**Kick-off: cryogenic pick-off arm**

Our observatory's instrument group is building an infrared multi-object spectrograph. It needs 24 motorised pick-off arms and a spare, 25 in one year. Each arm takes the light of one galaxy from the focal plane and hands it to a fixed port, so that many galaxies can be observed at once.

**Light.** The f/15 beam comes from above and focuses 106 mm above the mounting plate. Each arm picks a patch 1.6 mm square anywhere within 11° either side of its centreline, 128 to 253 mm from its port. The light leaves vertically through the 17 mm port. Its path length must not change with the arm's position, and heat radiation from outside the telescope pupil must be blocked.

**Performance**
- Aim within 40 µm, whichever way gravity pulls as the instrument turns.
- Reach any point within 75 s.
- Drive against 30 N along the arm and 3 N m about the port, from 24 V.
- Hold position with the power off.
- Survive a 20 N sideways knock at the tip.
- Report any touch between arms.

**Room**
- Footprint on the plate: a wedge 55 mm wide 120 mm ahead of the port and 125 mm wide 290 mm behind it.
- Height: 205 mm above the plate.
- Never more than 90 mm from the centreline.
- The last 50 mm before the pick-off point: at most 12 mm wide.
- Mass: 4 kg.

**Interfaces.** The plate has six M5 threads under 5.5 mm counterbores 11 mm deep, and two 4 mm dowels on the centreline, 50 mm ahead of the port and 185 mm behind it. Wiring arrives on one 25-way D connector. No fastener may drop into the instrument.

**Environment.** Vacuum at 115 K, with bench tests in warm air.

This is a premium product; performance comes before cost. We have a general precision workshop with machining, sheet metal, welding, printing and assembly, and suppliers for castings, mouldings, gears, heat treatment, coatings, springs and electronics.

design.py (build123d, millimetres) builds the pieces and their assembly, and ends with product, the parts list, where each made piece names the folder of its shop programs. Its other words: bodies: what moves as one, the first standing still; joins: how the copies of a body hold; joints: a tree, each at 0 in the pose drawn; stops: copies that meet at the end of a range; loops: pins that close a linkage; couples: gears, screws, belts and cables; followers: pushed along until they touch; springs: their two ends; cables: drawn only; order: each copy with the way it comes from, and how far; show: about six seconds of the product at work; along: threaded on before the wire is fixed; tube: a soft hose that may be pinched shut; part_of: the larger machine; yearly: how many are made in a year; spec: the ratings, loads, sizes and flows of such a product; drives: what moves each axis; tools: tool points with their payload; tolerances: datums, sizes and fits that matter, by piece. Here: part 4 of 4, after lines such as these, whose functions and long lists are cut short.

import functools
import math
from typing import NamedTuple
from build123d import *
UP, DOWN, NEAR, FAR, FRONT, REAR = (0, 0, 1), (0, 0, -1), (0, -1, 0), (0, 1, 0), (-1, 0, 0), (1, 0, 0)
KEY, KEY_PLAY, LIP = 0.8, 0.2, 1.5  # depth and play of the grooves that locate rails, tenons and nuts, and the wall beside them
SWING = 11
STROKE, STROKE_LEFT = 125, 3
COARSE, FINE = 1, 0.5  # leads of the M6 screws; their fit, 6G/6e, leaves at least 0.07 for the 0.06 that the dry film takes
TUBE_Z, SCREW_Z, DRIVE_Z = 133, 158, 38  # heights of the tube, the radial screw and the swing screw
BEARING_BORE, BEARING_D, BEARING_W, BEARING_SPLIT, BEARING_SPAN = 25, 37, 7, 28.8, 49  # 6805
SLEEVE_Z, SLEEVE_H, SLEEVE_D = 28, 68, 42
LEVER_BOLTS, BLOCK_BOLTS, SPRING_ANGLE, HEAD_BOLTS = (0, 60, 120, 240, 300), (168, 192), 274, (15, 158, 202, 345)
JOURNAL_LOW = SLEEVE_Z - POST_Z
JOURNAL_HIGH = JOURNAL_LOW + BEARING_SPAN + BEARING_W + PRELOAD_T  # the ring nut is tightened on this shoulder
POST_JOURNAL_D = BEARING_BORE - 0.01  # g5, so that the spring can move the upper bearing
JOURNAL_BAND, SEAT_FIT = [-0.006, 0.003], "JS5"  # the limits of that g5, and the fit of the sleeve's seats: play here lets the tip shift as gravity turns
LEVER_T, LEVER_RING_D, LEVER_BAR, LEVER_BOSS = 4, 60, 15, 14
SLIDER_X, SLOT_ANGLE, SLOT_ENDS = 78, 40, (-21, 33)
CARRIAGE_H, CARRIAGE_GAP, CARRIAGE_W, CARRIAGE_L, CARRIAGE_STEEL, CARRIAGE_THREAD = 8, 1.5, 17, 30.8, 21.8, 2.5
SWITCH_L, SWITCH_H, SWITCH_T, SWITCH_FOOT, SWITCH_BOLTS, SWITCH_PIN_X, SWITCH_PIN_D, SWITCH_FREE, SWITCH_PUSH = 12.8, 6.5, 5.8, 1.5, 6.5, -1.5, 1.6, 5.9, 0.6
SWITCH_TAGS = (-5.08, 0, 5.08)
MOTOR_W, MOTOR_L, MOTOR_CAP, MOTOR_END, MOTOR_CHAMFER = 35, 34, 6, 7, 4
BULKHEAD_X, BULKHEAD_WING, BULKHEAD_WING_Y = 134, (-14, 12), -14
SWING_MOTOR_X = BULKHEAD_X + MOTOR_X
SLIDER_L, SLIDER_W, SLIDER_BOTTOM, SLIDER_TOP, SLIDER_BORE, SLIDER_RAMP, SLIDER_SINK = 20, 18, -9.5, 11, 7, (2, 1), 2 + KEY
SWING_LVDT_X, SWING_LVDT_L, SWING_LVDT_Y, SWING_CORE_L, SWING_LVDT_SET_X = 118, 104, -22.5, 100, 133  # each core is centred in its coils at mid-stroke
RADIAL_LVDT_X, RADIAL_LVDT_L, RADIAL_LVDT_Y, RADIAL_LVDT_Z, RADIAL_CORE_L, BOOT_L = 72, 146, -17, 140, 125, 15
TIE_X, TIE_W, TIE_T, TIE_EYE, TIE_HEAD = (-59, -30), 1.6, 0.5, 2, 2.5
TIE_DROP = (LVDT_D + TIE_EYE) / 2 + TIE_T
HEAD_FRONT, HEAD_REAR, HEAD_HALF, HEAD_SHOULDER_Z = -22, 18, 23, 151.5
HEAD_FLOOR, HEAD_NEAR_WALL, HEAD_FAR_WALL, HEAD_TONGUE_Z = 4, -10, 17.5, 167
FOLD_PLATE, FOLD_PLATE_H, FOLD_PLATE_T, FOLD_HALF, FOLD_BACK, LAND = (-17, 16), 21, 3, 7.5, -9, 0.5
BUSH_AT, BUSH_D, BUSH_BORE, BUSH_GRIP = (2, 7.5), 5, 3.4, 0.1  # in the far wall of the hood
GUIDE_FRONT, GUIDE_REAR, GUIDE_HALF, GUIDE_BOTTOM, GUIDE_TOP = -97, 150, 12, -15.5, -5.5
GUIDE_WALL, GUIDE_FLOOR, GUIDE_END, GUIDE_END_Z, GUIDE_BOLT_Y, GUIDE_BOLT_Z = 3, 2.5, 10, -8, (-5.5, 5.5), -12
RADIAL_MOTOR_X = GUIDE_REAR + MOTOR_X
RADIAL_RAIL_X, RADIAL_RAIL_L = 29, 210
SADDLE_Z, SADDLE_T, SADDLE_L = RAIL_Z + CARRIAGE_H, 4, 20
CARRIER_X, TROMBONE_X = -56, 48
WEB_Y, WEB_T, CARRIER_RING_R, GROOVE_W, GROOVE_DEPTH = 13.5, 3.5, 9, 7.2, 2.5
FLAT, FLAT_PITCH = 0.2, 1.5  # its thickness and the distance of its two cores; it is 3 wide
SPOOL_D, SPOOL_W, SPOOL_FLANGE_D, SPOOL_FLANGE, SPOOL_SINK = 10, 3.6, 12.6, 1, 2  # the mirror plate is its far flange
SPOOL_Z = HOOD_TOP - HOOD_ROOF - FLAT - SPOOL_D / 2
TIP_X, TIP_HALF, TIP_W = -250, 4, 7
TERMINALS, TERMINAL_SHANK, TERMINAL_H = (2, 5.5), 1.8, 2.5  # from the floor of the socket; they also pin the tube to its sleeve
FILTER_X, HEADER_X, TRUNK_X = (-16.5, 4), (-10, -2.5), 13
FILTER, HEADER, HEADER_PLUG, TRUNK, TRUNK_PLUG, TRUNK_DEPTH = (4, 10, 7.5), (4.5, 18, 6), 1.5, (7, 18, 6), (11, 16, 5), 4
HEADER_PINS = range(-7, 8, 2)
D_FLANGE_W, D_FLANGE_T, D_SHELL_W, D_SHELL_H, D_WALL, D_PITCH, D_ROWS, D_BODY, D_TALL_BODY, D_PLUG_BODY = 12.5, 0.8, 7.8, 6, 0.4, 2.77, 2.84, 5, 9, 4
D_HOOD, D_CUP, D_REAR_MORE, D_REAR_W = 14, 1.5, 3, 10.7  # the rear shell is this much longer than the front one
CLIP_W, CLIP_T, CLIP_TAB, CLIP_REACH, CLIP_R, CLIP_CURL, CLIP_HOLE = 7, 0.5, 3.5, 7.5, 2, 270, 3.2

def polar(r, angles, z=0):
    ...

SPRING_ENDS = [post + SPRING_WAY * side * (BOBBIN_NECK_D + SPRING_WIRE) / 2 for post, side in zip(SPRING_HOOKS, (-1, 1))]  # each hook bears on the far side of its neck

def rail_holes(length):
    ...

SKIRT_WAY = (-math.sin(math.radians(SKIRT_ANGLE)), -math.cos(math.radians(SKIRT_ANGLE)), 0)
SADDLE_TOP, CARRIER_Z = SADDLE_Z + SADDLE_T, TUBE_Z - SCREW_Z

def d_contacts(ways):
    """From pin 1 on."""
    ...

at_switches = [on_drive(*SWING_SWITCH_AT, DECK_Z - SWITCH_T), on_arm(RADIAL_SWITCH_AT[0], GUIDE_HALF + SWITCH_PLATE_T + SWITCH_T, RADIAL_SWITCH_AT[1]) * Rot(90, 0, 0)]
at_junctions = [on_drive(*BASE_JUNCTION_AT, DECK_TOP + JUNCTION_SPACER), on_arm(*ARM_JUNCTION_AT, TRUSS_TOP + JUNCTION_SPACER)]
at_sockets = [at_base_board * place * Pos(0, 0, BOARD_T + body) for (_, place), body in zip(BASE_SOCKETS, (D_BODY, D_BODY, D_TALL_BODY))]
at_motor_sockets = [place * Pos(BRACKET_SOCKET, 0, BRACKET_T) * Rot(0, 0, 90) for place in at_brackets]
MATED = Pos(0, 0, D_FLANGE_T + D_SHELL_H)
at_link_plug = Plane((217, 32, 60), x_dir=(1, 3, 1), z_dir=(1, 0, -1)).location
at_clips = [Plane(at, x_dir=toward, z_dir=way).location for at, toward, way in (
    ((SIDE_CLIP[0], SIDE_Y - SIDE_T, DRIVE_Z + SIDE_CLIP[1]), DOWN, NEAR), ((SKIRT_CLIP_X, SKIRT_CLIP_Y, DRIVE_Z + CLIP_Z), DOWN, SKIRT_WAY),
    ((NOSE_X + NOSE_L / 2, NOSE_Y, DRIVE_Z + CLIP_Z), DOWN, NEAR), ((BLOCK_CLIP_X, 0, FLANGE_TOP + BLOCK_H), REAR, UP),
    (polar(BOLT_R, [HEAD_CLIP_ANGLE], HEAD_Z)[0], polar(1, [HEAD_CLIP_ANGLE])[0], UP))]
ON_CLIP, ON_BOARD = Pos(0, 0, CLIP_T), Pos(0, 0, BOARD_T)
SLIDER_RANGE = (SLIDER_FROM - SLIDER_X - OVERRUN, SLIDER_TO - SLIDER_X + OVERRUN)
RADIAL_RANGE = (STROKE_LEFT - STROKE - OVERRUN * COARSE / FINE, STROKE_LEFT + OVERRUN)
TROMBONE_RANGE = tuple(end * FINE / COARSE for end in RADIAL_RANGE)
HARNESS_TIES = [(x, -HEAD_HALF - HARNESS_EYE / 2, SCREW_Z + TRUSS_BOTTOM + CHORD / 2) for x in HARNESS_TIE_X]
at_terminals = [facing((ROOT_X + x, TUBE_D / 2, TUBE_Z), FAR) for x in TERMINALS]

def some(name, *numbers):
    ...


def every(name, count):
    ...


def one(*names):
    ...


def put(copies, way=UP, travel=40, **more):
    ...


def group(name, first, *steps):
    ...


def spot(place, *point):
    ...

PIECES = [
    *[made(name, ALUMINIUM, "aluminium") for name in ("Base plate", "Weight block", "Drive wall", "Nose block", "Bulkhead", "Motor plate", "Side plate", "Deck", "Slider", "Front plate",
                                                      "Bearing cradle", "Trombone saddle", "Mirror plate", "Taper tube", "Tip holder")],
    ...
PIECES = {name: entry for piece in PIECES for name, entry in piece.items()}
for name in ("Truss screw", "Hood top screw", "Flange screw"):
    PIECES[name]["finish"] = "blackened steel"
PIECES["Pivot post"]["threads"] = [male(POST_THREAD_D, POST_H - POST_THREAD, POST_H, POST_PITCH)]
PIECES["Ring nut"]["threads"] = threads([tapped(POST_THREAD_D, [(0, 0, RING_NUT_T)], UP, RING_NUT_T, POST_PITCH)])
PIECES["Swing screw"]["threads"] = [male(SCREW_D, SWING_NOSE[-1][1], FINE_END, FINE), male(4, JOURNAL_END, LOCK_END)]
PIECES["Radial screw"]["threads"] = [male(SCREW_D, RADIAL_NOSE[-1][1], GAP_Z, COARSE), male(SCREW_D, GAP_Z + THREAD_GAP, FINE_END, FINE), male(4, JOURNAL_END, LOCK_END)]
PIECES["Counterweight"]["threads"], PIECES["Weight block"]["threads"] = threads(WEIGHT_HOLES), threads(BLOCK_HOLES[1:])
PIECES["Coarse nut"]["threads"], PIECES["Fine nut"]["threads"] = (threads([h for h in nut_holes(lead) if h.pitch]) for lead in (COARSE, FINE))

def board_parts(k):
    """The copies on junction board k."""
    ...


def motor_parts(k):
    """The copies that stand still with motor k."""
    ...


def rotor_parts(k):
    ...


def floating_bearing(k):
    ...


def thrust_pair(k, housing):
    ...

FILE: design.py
def motor(k):
    return [f"Motor {part}-{k}" for part in ("caps", "stator", "rotor")]


def d_sub(name, k):
    return [f"{name} shell-{k}", f"{name} insert-{k}"]


def fit_junction(k):
    return [group(f"junction {k}", f"Junction board-{k}", put([f"Signal capacitor-{k}", f"Filter capacitor-{k}", f"Harness header-{k}"] + some("Sensor header", 2 * k - 1, 2 * k))),
            put(some("Junction spacer", *range(4 * k - 3, 4 * k + 1))), put(f"@junction {k}"), put(some("Junction screw", *range(4 * k - 3, 4 * k + 1))),
            put(some("Sensor plug", 2 * k - 1, 2 * k)), put(f"Harness plug-{k}", REAR, 6)]


def fit_motor_plug(k, way):
    back = tuple(-v for v in way)
    return [group(f"motor plug {k}", f"Plug bracket-{k}", put(d_sub("Motor socket", k), way, 15), put(some("Motor socket screw", 2 * k - 1, 2 * k), back, 10),
                  put(d_sub("Motor plug", k), way, 15), put(some("Plug screw", 2 * k + 3, 2 * k + 4), way, 10)),
            put(f"@motor plug {k}", REAR), put(some("Bracket screw", 2 * k - 1, 2 * k), REAR, 10)]


def under_flange(copies, angle):
    return {"put": [copies] if isinstance(copies, str) else copies, "path": [[0, 0, 25], polar(25, [angle])[0]]}


def beside_carriages(name, rail_x, length, carriages, way):
    """The rail's screws: those under a carriage go in with it pushed along."""
    under = {n + 1: copy for n, x in enumerate(rail_holes(length)) for copy, at in carriages.items() if abs(rail_x + x - at) < CARRIAGE_L / 2 + 2.5}
    free = [n + 1 for n in range(len(rail_holes(length))) if n + 1 not in under]
    return [put(some(name, *free), way, 15), put(some(name, *under), way, 15, aside={copy: [CARRIAGE_L + 5, 0, 0] for copy in carriages})]


ORDER = [
    {"put": one("Base plate")}, put(every("Captive screw", 6) + every("Drive dowel", 2)), put("Pivot post-1"), put(every("Post screw", 4)), put(one("Pivot inner ring", "Pivot outer ring"), travel=80),
    group("sleeve", "Swing lever-1", put("Dowel-1"), put("Pivot sleeve-1"), put(some("Dowel", 2, 3, 4)),
          *[under_flange(f"Lever screw-{n}", angle) for n, angle in enumerate(LEVER_BOLTS, 1)], put("Weight block-1", FRONT),
          under_flange(every("Block screw", 2), 180), put("Spring post-1", NEAR), under_flange("Spring post screw-1", SPRING_ANGLE), put("Cable clip-4", FRONT), under_flange("Block clip screw-1", 180)),
    put("@sleeve", travel=100), put(["Pivot inner ring-2", "Pivot outer ring-2"]), put("Preload spring-1"), put("Ring nut-1"), put("Cold stop-1"),
    group("slider", "Slider-1", {"put": ["Fine nut-2"], "path": [[0, 0, -LIP], [SLIDER_L, 0, 0]]}, put(every("Slider nut screw", 2)), put("Cam follower-1", DOWN)),
    group("swing screw", "Swing screw-1", put("@slider", FRONT, 80), put(floating_bearing(1), FRONT), *thrust_pair(1, "Bulkhead-1"), put("Swing stop-2", REAR, 25)),
    group("swing motor", motor(1), put("Coupling-1", FRONT), put("Coupling screw-2"), put("Motor plate-1", FRONT), put(every("Swing motor screw", 4), FRONT)),
    group("deck", "Deck-1", put(one("Datum switch", "Switch plunger"), DOWN), put("Switch nut-1", DOWN), put(every("Swing switch screw", 2)), put("Spring anchor-1", DOWN), put("Anchor screw-1", DOWN)),
    group("swing drive", "Drive wall-1", put(one("Swing rail", "Swing carriage"), NEAR), put(every("Rail spring", 4), FAR), put(every("Swing rail screw", 5), FAR),
          put("@swing screw", NEAR, 60), put(every("Slider screw", 4), NEAR), put(some("Wall screw", 3, 4), FAR), put("Nose block-1", FRONT), put(some("Wall screw", 1, 2), FAR),
          put("Swing stop-1", FRONT), put("@swing motor", REAR), put(some("Wall screw", 5, 6), FAR), put("Coupling screw-1"),
          put(one("Swing LVDT", "Swing LVDT core"), REAR, 140), put("Swing LVDT screw-1"), put("@deck"), put(every("Deck screw", 2)), put("Nose screw-1", FRONT),
          put("Side plate-1", NEAR), put(every("Side screw", 3), NEAR)),
    put("@swing drive", travel=100), put(every("Foot screw", 5), DOWN, 20), put("Backlash spring-1", NEAR),
    group("head", "Head flange-1", put("Head block-1"), put(every("Head screw", 4), DOWN), put(some("Pin", 1, 2, 3), NEAR),
          {"put": ["Fold mirror-1"], "path": [[0, FOLD_PLATE_T + 1, 0], [-45, 0, 0]]}, put(every("Fold screw", 2) + one("Fold pivot screw"), NEAR)),
    put("@head"), put(every("Flange screw", 4), travel=80), put("Cable clip-5"), put("Head clip screw-1", travel=80),
    group("radial screw", "Radial screw-1", put("Coarse nut-1", FRONT), put("Fine nut-1", REAR, 110), put("Nut plunger-1", FRONT, 12), put("Nut plunger-2", REAR, 12),
          put("Radial stop-1", REAR, 25), put("Radial stop-2", FRONT, 25), put(floating_bearing(2), FRONT), *thrust_pair(2, "Bearing cradle-1")),
    group("carrier", "Tube carrier-1", put("Pin-4", FAR)),
    group("trombone", "Mirror plate-1", put(every("Roof mirror", 2), NEAR), put(every("Roof mirror screw", 4), FAR), put("Cable spool-1", NEAR), put("Spool screw-1", NEAR)),
    group("radial switch", "Switch plate-1", put(["Datum switch-2", "Switch plunger-2"], FAR), put(every("Radial switch screw", 2), FAR)),
    group("stage", "Guide beam-1", put(one("Radial rail") + every("Radial carriage", 2)),
          *beside_carriages("Radial rail screw", RADIAL_RAIL_X, RADIAL_RAIL_L, {"Radial carriage-1": CARRIER_X, "Radial carriage-2": TROMBONE_X}, UP),
          put("@carrier", FRONT, 70), put("Trombone saddle-1"), put(every("Saddle screw", 4)), put("@trombone", FAR), put(every("Mirror plate screw", 2), FAR),
          put("@radial switch", FAR), put(every("Switch plate screw", 2), FAR), put("@radial screw"), put(every("Cradle screw", 2), REAR),
          put("Front plate-1", FRONT), put(every("Front plate screw", 2), FRONT), put(every("Nut link", 2)), put(every("Link screw", 4) + every("Link nut screw", 4))),
    {"put": ["@stage"], "path": [[0, GUIDE_WALL, 0], [0, 0, 80]]}, put(every("Beam screw", 3), NEAR),
    group("tip", "Tip holder-1", put("Tip pin-1", DOWN)),
    group("tube", "Taper tube-1", put("Lens-1", REAR), put("Lens spring-1", REAR), put("Root sleeve-1", REAR), put(every("Terminal", 2), FAR), put("@tip", FRONT)),
    put("@tube", FRONT, 80), put("Clamp screw-1", DOWN, 20),
    put("Tip mirror-1"),  # bonded last, while a telescope under the base shows a lamp's f/17 pupil in the middle of the cold stop
    put(one("Radial LVDT", "Radial LVDT boot", "Radial LVDT core"), FRONT, 200), put(every("Radial LVDT screw", 2), NEAR),
    {"put": every("Cable tie", 2), "in_place": "tied"},
    put("Truss-1", travel=60), put("Wire bush-1", FAR), put(every("Hood screw", 2), NEAR), put(every("Hood top screw", 2)),
    put("Truss sleeve-1", NEAR), put("Truss screw-1", NEAR), put("Truss sleeve-2", FAR), put("Truss screw-2", FAR),
    group("radial motor", motor(2), put("Coupling-2", FRONT), put("Coupling screw-4"), put("Motor mount-1", FRONT), put(every("Radial motor screw", 4), FRONT)),
    put("@radial motor", REAR), put(every("Mount screw", 2)), put("Coupling screw-3"),
    group("weight", "Weight rod-1", put("Rod nut-1", REAR), put("Rod nut-2", FRONT), put("Counterweight-1", FRONT)), put("@weight", FRONT),
    *fit_junction(1), *fit_junction(2), *fit_motor_plug(1, FRONT), *fit_motor_plug(2, REAR),
    group("base board", "Base board-1", put(d_sub("Harness socket", 1)), put(d_sub("Harness socket", 2)), put(d_sub("Inlet", 1)), put(every("Socket screw", 6), DOWN)),
    put(every("Board spacer", 4), travel=10), {"put": ["@base board"], "path": [[0, 0, 1], [70, 0, 0]]}, put(every("Board screw", 4), travel=12),
    put(d_sub("Base plug", 1)), put(d_sub("Base plug", 2)), put(every("Plug screw", 4), travel=10),
    put(every("Cable clip", 3), NEAR, 3), put(one("Side clip screw") + some("Clip screw", 2), NEAR, 12), put("Clip screw-1", SKIRT_WAY, 12), put(d_sub("Link plug", 1) + one("Link plug hood")),
    {"put": every("Harness tie", 2), "in_place": "tied"}]


def on(body, *points):
    """Points of a cable's way that move with `body`; a point may be given with its direction."""
    return [(body, Vector(p[0]), Vector(p[1]).normalized()) if len(p) == 2 else (body, Vector(p), None) for p in points]


def smooth(way):
    return [(body, at, heading or ((way[k + 1][1] - at).normalized() + (at - way[k - 1][1]).normalized()).normalized()) for k, (body, at, heading) in enumerate(way)]


def laid(way, radius, angle):
    """The way of a wire that lies beside the middle of a bundle."""
    side, wire = Vector(UP), []
    for body, at, heading in smooth(way):
        side = (side - heading * side.dot(heading)).normalized()
        wire.append((body, at + side.rotate(Axis((0, 0, 0), heading), angle) * radius, heading))
    return wire


def cable(d, finish, *ways):
    return {"d": d, "finish": finish, "through": [[body, list(at), list(heading)] for body, at, heading in smooth([p for way in ways for p in way])]}


def terminal(place, point, heading):
    return spot(place, *point), Vector(spot(place, *heading)) - place.position


def cup(place, ways, pin, heading):
    """A solder cup of the plug that sits on the socket at `place`."""
    return terminal(place * MATED, (*d_contacts(ways)[pin - 1], D_FLANGE_T + D_PLUG_BODY + D_CUP), heading)


def tail(place, pin, heading):
    """A contact at the back of a motor's socket."""
    return terminal(place, (*d_contacts(9)[pin - 1], -D_BODY), heading)


def crimp(board, plug, n, side=1):
    """Contact n of a sensor plug, and the bend that leads to it from the far side, or the near one."""
    place, bend = at_junctions[board] * ON_BOARD * Pos(HEADER_X[plug], HEADER_PINS[n], HEADER[2] + HEADER_PLUG), 3.2 * LEAD
    return terminal(place, (0.5 * (n % 4) - 0.75, side * bend, bend), (0, -side, 0)), terminal(place, (0, 0, 0), DOWN)


def trunk_end(board):
    return terminal(at_junctions[board] * ON_BOARD, (TRUNK_X + TRUNK[0] / 2 + TRUNK_PLUG[0], 0, TRUNK[2] / 2), FRONT)


def tag(switch, n):
    return terminal(at_switches[switch], (SWITCH_TAGS[n], -SWITCH_FOOT - 3.5, SWITCH_T / 2), NEAR)

def clipped(n, sense):
    return terminal(at_clips[n], (CLIP_REACH, 0, CLIP_T + CLIP_R), (0, sense, 0))


def touch_core(n):
    """One core of the flat polyimide cable from the tube. It is bonded to the top of the carrier and under the hood; between them it passes round the trombone's spool,
    above the light, and its length stays the same over the stroke."""
    y, r = WEB_Y - SPOOL_W / 2 + (n - 0.5) * FLAT_PITCH, (SPOOL_D + FLAT) / 2
    low, high = SCREW_Z + SPOOL_Z - r, SCREW_Z + SPOOL_Z + r
    front, top, bush = CARRIER_X - SADDLE_L / 2 - FLAT, SCREW_Z + SADDLE_TOP + FLAT, (BUSH_AT[0] + n / 2, SCREW_Z + BUSH_AT[1])
    return cable(FLAT, "#b5651d plastic",
                 on("tube", terminal(at_terminals[n], (0, 0, TERMINAL_H), UP), (-78, 14 + n / 2, TUBE_Z + 2), *[((front, WEB_Y + 1 + n / 2, z), UP) for z in (TUBE_Z + 10, top - 3)],
                    (front - 0.5, WEB_Y + n / 2, top + 1), *[((x, y, top), REAR) for x in (CARRIER_X, CARRIER_X + SADDLE_L / 2)]),
                 on("trombone", ((TROMBONE_X, y, low), REAR), ((TROMBONE_X + r, y, SCREW_Z + SPOOL_Z), UP), ((TROMBONE_X, y, high), FRONT)),
                 on("arm", ((HEAD_REAR, y, high), FRONT), ((8, y, high), FRONT), *[((bush[0], wall, bush[1]), FAR) for wall in (HEAD_FAR_WALL - 1, HEAD_HALF + 1)],
                    (12, 27, 168 + n / 2), (34, 26.5, 174 + n / 2), (52, 24.5, 180 + n / 2), (61, 16, 185 + n / 2), *crimp(1, 1, 4 + n)))


WIRE, CORE, STRAND, LEAD, LOOM = 0.9, 2, 0.5, 0.7, 3.4  # motor wire, screened sensor cable, one of its eight cores, sensor lead, sleeved harness
SENSOR_PINS, TOUCH_PIN, PHASE_PINS, MOTOR_PINS = range(1, 9), 5, (9, 10, 11, 12), (1, 2, 3, 4)  # A1, A2, B1, B2 at the 15-way plugs, and at the motors
SPARE_PINS = [(13, 9), (14, 5)]
WHITE, DARK, MOTOR_COLOURS, LVDT_COLOURS = "white plastic", "black plastic", ("#3c8f96", "#a03a55", "#4a6f9c", "#d8dde0"), ("#e08a3c", "#e3d24a", "#4cae6b", "#d9a0a8")
HARNESS = (on("base", ((223, -36, 51), (-1, 0, -0.45)), (200, -36, 38), (180, -36, 36), (155, -35.5, 38), clipped(0, -1), (104, -34, 46), clipped(1, -1), (62, -16, 51.5), clipped(2, -1))
           + on("arm", (15, -22, 57), (-3, -28, 54), (-19, -21, 54), clipped(3, 1), (-17, 17.5, 52), (1, 24.5, 58), (20, 16, 68), (33, 7, 80), (37, -3, 94), clipped(4, -1), (25, -29, 110),
                (22, -30, 129), (26, -27, 142.5), *[(at, REAR) for at in HARNESS_TIES], (62, -26, 148), ((88, -28, 146), (1, 0, -0.1))))
MOTOR_BRANCH = on("arm", ((106, -28, 142), (1, 0, -0.3)), (127, -28, 136), (155, -28, 132), (175, -28, 139), ((185, -27, 150), (1, 0, 2)))
SENSOR_BRANCH = on("arm", (102, -27.5, 158), (106, -24, 176), (105, -8, 183), trunk_end(1))
SWING_HARNESS = on("base", ((214, 33, 45.5), (-1, -0.3, 0)), (201, 27, 48), ((186, 22, 58), (-1, -0.4, 1)))
TIED_Z, LVDT_END = RADIAL_LVDT_Z - TIE_DROP, RADIAL_LVDT_X - RADIAL_LVDT_L - BOOT_L
RADIAL_LVDT_LEADS = on("arm", ((LVDT_END, RADIAL_LVDT_Y, RADIAL_LVDT_Z), FRONT), (-94, -17, 134), (-86, -17, 126), (-74, -17, 130), *[((x, RADIAL_LVDT_Y, TIED_Z), REAR) for x in TIE_X],
                       (-24.5, -22, 128), (-24.5, -25, 116), (-15, -26, 104), (0, -26, 103), (15, -26, 104), (20, -16, 105), (20, 14, 105), (23, 25, 116), (32, 25, 150), (46, 25, 173),
                       ((54, 13, 184.5), (0.1, -1, 0.5)))
SWING_LVDT_LEADS = on("base", ((SWING_LVDT_X + SWING_LVDT_L, SWING_LVDT_Y, DRIVE_Z), REAR), (228, -15, 35), (220, 4, 30), (206, 21, 29), (180, 25, 32), (150, 25, 52), (136, 20, 62),
                      ((127, 8, 65), (-0.3, -1, 0.3)))
CABLES = [
    cable(LOOM, WHITE, HARNESS, MOTOR_BRANCH),
    cable(LOOM - WIRE, WHITE, HARNESS, SENSOR_BRANCH),
    *[cable(STRAND, WHITE, on("base", cup(at_sockets[0], 15, pin, UP)), laid(HARNESS, STRAND, 45 * pin)[:2]) for pin in SENSOR_PINS],
    *[cable(WIRE, WHITE, on("base", cup(at_sockets[0], 15, start, UP)), laid(HARNESS + MOTOR_BRANCH, WIRE, 60 * n),
            on("arm", ((192, -26, 155 + 2 * n), (1, 0, 0.2)), tail(at_motor_sockets[1], end, UP))) for n, (start, end) in enumerate([*zip(PHASE_PINS, MOTOR_PINS), *SPARE_PINS])],
    *[cable(WIRE, f"{colour} plastic", on("arm", cup(at_motor_sockets[1], 9, MOTOR_PINS[3 - n], UP), (240, -20, 157 - 2 * n), (234, -9, 150 - n), (231, n + 1, 158),
                                               (229, n + 3, 171), (223, n + 3, 174), ((RADIAL_MOTOR_X + MOTOR_L, n + 3, 172), FRONT)))
      for n, colour in enumerate(MOTOR_COLOURS)],
    *[cable(WIRE, f"{colour} plastic", on("base", tail(at_motor_sockets[0], MOTOR_PINS[3 - n], DOWN), (212, -3 * n, 54), (211, -2 - 2 * n, 36), ((SWING_MOTOR_X + MOTOR_L, 2 - 1.2 * n, 26), FRONT)))
      for n, colour in enumerate(MOTOR_COLOURS)],
    cable(CORE, DARK, SWING_HARNESS, on("base", (176, 14, 69), (171, 0, 68), trunk_end(0))),
    *[cable(STRAND, DARK, on("base", cup(at_sockets[1], 15, pin, UP)), laid(SWING_HARNESS, STRAND, 45 * pin)[:2]) for pin in SENSOR_PINS],
    *[cable(WIRE, (DARK, WHITE)[n % 2], on("base", cup(at_sockets[1], 15, PHASE_PINS[3 - n], UP)), laid(SWING_HARNESS, (CORE + WIRE) / 2, 90 * n),
            on("base", (179, 12 - n, 66 + n), cup(at_motor_sockets[0], 9, MOTOR_PINS[3 - n], DOWN))) for n in range(4)],
    cable(CORE, "#1f3a2c plastic", on("base", cup(at_sockets[1], 15, TOUCH_PIN, UP), (234, 33, 46), terminal(at_link_plug, (0, 0, D_FLANGE_T + D_HOOD), DOWN))),
    *[cable(LEAD, f"{colour} plastic", laid(RADIAL_LVDT_LEADS, 0.7 * LEAD, 90 * n), on("arm", *crimp(1, 0, n))) for n, colour in enumerate(LVDT_COLOURS)],
    *[cable(LEAD, f"{colour} plastic", laid(SWING_LVDT_LEADS, 0.7 * LEAD, 90 * n), on("base", *crimp(0, 0, n))) for n, colour in enumerate(LVDT_COLOURS)],
    *[cable(LEAD, WHITE, on("base", tag(0, 2 * n), (103, -22.5 - n, 47.5), (99, -16 - n, 47.5), ((97.5 - n, -10, 52), UP), ((97.5 - n, -10, 61), UP), (103, -12 - n, 63.6), (114, -19 - n, 64), (127, -21 - n, 65), *crimp(0, 1, 6 + n, -1)))
      for n in range(2)],
    *[cable(LEAD, DARK, on("arm", tag(1, 2 * n), (116 + 5 * n, 20, 131.5 - n), (111, 24.5, 140 - n), (96, 24, 165 - n), (76, 24, 174 - n), (65, 17, 184 - n), *crimp(1, 1, 6 + n))) for n in range(2)],
    touch_core(0), touch_core(1)]

product = {
    "name": "Cryogenic pick-off arm", "yearly": 25, "part_of": "infrared multi-object spectrograph",
    "pieces": PIECES,
    "bodies": {
        "base": one("Base plate"),
        "arm": one("Pivot sleeve", "Swing lever", "Weight block", "Weight rod", "Counterweight", "Spring post", "Spring post screw", "Head flange", "Head block", "Fold mirror", "Fold pivot screw",
                   "Truss", "Motor mount", "Wire bush", "Guide beam", "Front plate", "Bearing cradle", "Radial rail", "Radial LVDT", "Radial LVDT boot", "Block clip screw", "Head clip screw")
        + [copy for name, count in (("Pivot outer ring", 2), ("Lever screw", 5), ("Dowel", 4), ("Pin", 3), ("Block screw", 2), ("Rod nut", 2), ("Flange screw", 4), ("Head screw", 4), ("Fold screw", 2),
                                    ("Hood screw", 2), ("Hood top screw", 2), ("Truss screw", 2), ("Beam screw", 3), ("Front plate screw", 2), ("Cradle screw", 2), ("Radial motor screw", 4), ("Mount screw", 2),
                                    ("Radial rail screw", len(rail_holes(RADIAL_RAIL_L))), ("Radial switch screw", 2), ("Switch plate screw", 2), ("Truss sleeve", 2), ("Radial LVDT screw", 2),
                                    ("Cable tie", 2), ("Harness tie", 2)) for copy in every(name, count)]
        + some("Screw outer ring", 3, 4) + some("Retainer screw", 3, 4) + some("Cable clip", 4, 5)
        + ["Floating outer ring-2", "Bearing spring-2", "Bearing retainer-2", "Datum switch-2", "Switch plate-1"] + board_parts(2) + motor_parts(2),
        "tube": one("Tube carrier", "Radial carriage", "Clamp screw", "Nut link", "Coarse nut", "Nut plunger", "Radial stop", "Taper tube", "Lens", "Lens spring", "Root sleeve", "Tip holder", "Tip pin", "Tip mirror")
        + ["Pin-4"] + every("Terminal", 2) + every("Saddle screw", 2) + every("Link screw", 2) + every("Link nut screw", 2),
        "trombone": one("Trombone saddle", "Fine nut", "Mirror plate", "Cable spool", "Spool screw", "Radial LVDT core") + ["Radial carriage-2", "Nut link-2", "Nut plunger-2", "Radial stop-2"] + some("Saddle screw", 3, 4)
        + some("Link screw", 3, 4) + some("Link nut screw", 3, 4) + every("Mirror plate screw", 2) + every("Roof mirror", 2) + every("Roof mirror screw", 4),
        # The backlash spring keeps the swing nut on one flank and against the slider, so this nut has no plunger.
        "slider": one("Slider", "Swing carriage", "Cam follower", "Swing LVDT core") + ["Fine nut-2"] + every("Slider screw", 4) + every("Slider nut screw", 2),
        "swing rotor": one("Swing screw") + rotor_parts(1),
        "radial rotor": one("Radial screw") + rotor_parts(2),
        "swing plunger": ["Switch plunger-1"], "radial plunger": ["Switch plunger-2"]},
    # All glue is cryogenic epoxy, silver-filled under the tip mirror; a dab of it also locks the set screws, the plungers, the sprung rail screws, the retainer screws, the cam follower and the LVDT cores.
    "joins": [
        ["Cold stop-1", "Pivot post-1", "glue"], ["Dowel-1", "Swing lever-1", "press"], *[[copy, "Pivot sleeve-1", "press"] for copy in some("Dowel", 2, 3, 4)],
        *[[copy, "Base plate-1", "press"] for copy in every("Drive dowel", 2)], *[[copy, "Head block-1", "press"] for copy in every("Pin", 3)], ["Pin-4", "Tube carrier-1", "press"],
        ["Tip pin-1", "Tip holder-1", "press"], *[[copy, "Taper tube-1", "press"] for copy in every("Terminal", 2)],
        ["Floating inner ring-1", "Swing screw-1", "glue"], ["Floating inner ring-2", "Radial screw-1", "glue"], ["Root sleeve-1", "Tube carrier-1", "clamp"],
        ["Wire bush-1", "Truss-1", "press"], ["Root sleeve-1", "Taper tube-1", "glue"], ["Tip holder-1", "Taper tube-1", "press"], ["Tip mirror-1", "Tip holder-1", "glue"],
        *[[copy, "Radial LVDT-1", "tie"] for copy in every("Cable tie", 2)], *[[copy, "Truss-1", "tie"] for copy in every("Harness tie", 2)],
        *[[f"Sensor header-{n}", f"Junction board-{(n + 1) // 2}", "solder"] for n in range(1, 5)],
        *[[f"{name}-{k}", f"Junction board-{k}", "solder"] for name in ("Signal capacitor", "Filter capacitor", "Harness header") for k in (1, 2)],
        *[[f"{name} plug-{n}", f"{name} header-{n}", "press"] for name, count in (("Sensor", 4), ("Harness", 2)) for n in range(1, count + 1)]],  # held by friction latches, and unplugged by hand
    "tolerances": {
        "Pivot sleeve": {"features": [{"at": [BEARING_D / 2, 0, z + BEARING_W / 2], "size": SEAT_FIT} for z in (0, BEARING_SPAN)]},
        "Pivot post": {"features": [{"at": [POST_JOURNAL_D / 2, 0, (JOURNAL_LOW + JOURNAL_HIGH) / 2], "size": JOURNAL_BAND}]}},
    "joints": [
        {"name": "swing", "type": "hinge", "on": "base", "moves": "arm", "at": [0, 0, SLEEVE_Z + BEARING_SPAN / 2], "axis": UP, "range": [-SWING, SWING]},
        {"name": "radial", "type": "slide", "on": "arm", "moves": "tube", "at": [CARRIER_X, 0, SCREW_Z + SADDLE_Z], "axis": FRONT, "range": RADIAL_RANGE},
        {"name": "trombone", "type": "slide", "on": "arm", "moves": "trombone", "at": [TROMBONE_X, 0, SCREW_Z + SADDLE_Z], "axis": FRONT, "range": TROMBONE_RANGE},
        {"name": "slider", "type": "slide", "on": "base", "moves": "slider", "at": [SLIDER_X, SLIDER_W / 2 + KEY, DRIVE_Z], "axis": REAR, "range": SLIDER_RANGE},
        {"name": "swing rotor", "type": "hinge", "on": "base", "moves": "swing rotor", "at": [BULKHEAD_X, 0, DRIVE_Z], "axis": REAR},
        {"name": "radial rotor", "type": "hinge", "on": "arm", "moves": "radial rotor", "at": [GUIDE_REAR, 0, SCREW_Z], "axis": REAR},
        {"name": "swing datum", "type": "slide", "on": "base", "moves": "swing plunger", "at": spot(at_switches[0], SWITCH_PIN_X, SWITCH_FREE, SWITCH_T / 2), "axis": NEAR, "range": [0, 0.7]},
        {"name": "radial datum", "type": "slide", "on": "arm", "moves": "radial plunger", "at": spot(at_switches[1], SWITCH_PIN_X, SWITCH_FREE, SWITCH_T / 2), "axis": DOWN, "range": [0, 0.7]}],
    "stops": [{"joint": "slider", "at": end, "between": ["Slider-1", stop]} for end, stop in zip(SLIDER_RANGE, every("Swing stop", 2))]
    + [{"joint": "radial", "at": RADIAL_RANGE[1], "between": ["Radial stop-1", "Front plate-1"]}, {"joint": "radial", "at": RADIAL_RANGE[0], "between": ["Radial stop-2", "Bearing retainer-2"]}],
    "loops": [{"between": ["arm", "slider"], "type": "slot", "at": [SLIDER_X, 0, SLEEVE_Z - LEVER_T / 2], "axis": UP, "along": polar(1, [-SLOT_ANGLE])[0]}],
    "couples": [
        {"follows": "swing rotor", "drive": "slider", "ratio": -360 / FINE, "between": ["Swing screw-1", "Fine nut-2"]},
        {"follows": "radial rotor", "drive": "radial", "ratio": 360 / COARSE, "between": ["Radial screw-1", "Coarse nut-1"]},
        {"follows": "trombone", "drive": "radial rotor", "ratio": FINE / 360, "between": ["Fine nut-1", "Radial screw-1"]}],
    "followers": [{"joint": "swing datum", "between": ["Switch plunger-1", "Slider-1"], "toward": -1}, {"joint": "radial datum", "between": ["Switch plunger-2", "Mirror plate-1"], "toward": -1}],
    "springs": [{"copy": "Backlash spring-1", "from": ["arm", SPRING_ENDS[0]], "to": ["base", SPRING_ENDS[1]]}],
    # Cold and running, a motor gives about 0.09 N m. With a friction of 0.15 in the dry film, the swing asks 0.05 of it at its rating and 0.07 at its peak, where its lever is shortest;
    # the radial stage, with the drag of both sprung nuts, 0.04 and 0.08. At rest that drag and the motor's detent hold the screws even where the friction falls to 0.05.
    "drives": [{"joint": "swing", "by": ["Motor stator-1", "Motor rotor-1"], "rated": 3, "peak": 5, "speed": 1},
               {"joint": "radial", "by": ["Motor stator-2", "Motor rotor-2"], "rated": 30, "peak": 90, "speed": 2}],
    "tools": [{"on": "Tip holder-1", "at": [TIP_X, 0, TUBE_Z], "payload_kg": 0.005}],
    # The controller stands outside the cryostat; all rails enter at the 25-way inlet, and the base board shares them out to the two 15-way sockets.
    # 24 V, 0.8 A a phase, from one chopper drive for each motor: swing motor by the far plug and its four black and white wires, radial motor by the near plug and the white harness.
    # 3 V 5 kHz, 20 mA, from the LVDT conditioner: each LVDT by its coloured leads, its junction board and the screened cable of that plug, which also brings its signal back.
    # 5 V, 5 mA, from the controller's inputs: the datum switches, normally closed, and the tube's collision wire, by the same boards and screened cables.
    # The collision line goes out to one terminal of the tube and comes back from the other to 4.7 kilohms on the junction board: it idles at 4.1 V, and a broken core reads 5 V.
    # The controller pulls each arm's line low in turn. A line that follows another or stays low means that a tube touches a neighbour or earth; that, or 5 V, cuts both drives.
    # The link plug brings that line out for tests on the bench. The lead screws lock themselves, so there are no brakes, and the motors are off at rest.
    "cables": CABLES,
    "order": ORDER,
    "show": [{"move": {"radial": STROKE_LEFT - STROKE}, "seconds": 1.6}, {"move": {"swing": SWING}, "seconds": 0.8}, {"move": {"radial": -20}, "seconds": 1.2},
             {"move": {"swing": -SWING, "radial": -70}, "seconds": 1.4}, {"move": {"swing": 0, "radial": 0}, "seconds": 1.2}],
    "spec": {"grams": 3600, "volts": 24,
             "loads": [{"joint": "radial", "newtons": 30}, {"joint": "swing", "newton_metres": 3}, {"on": "Tip holder-1", "newtons": 20, "way": FAR, "at": [TIP_X, 0, TUBE_Z]}]},
}
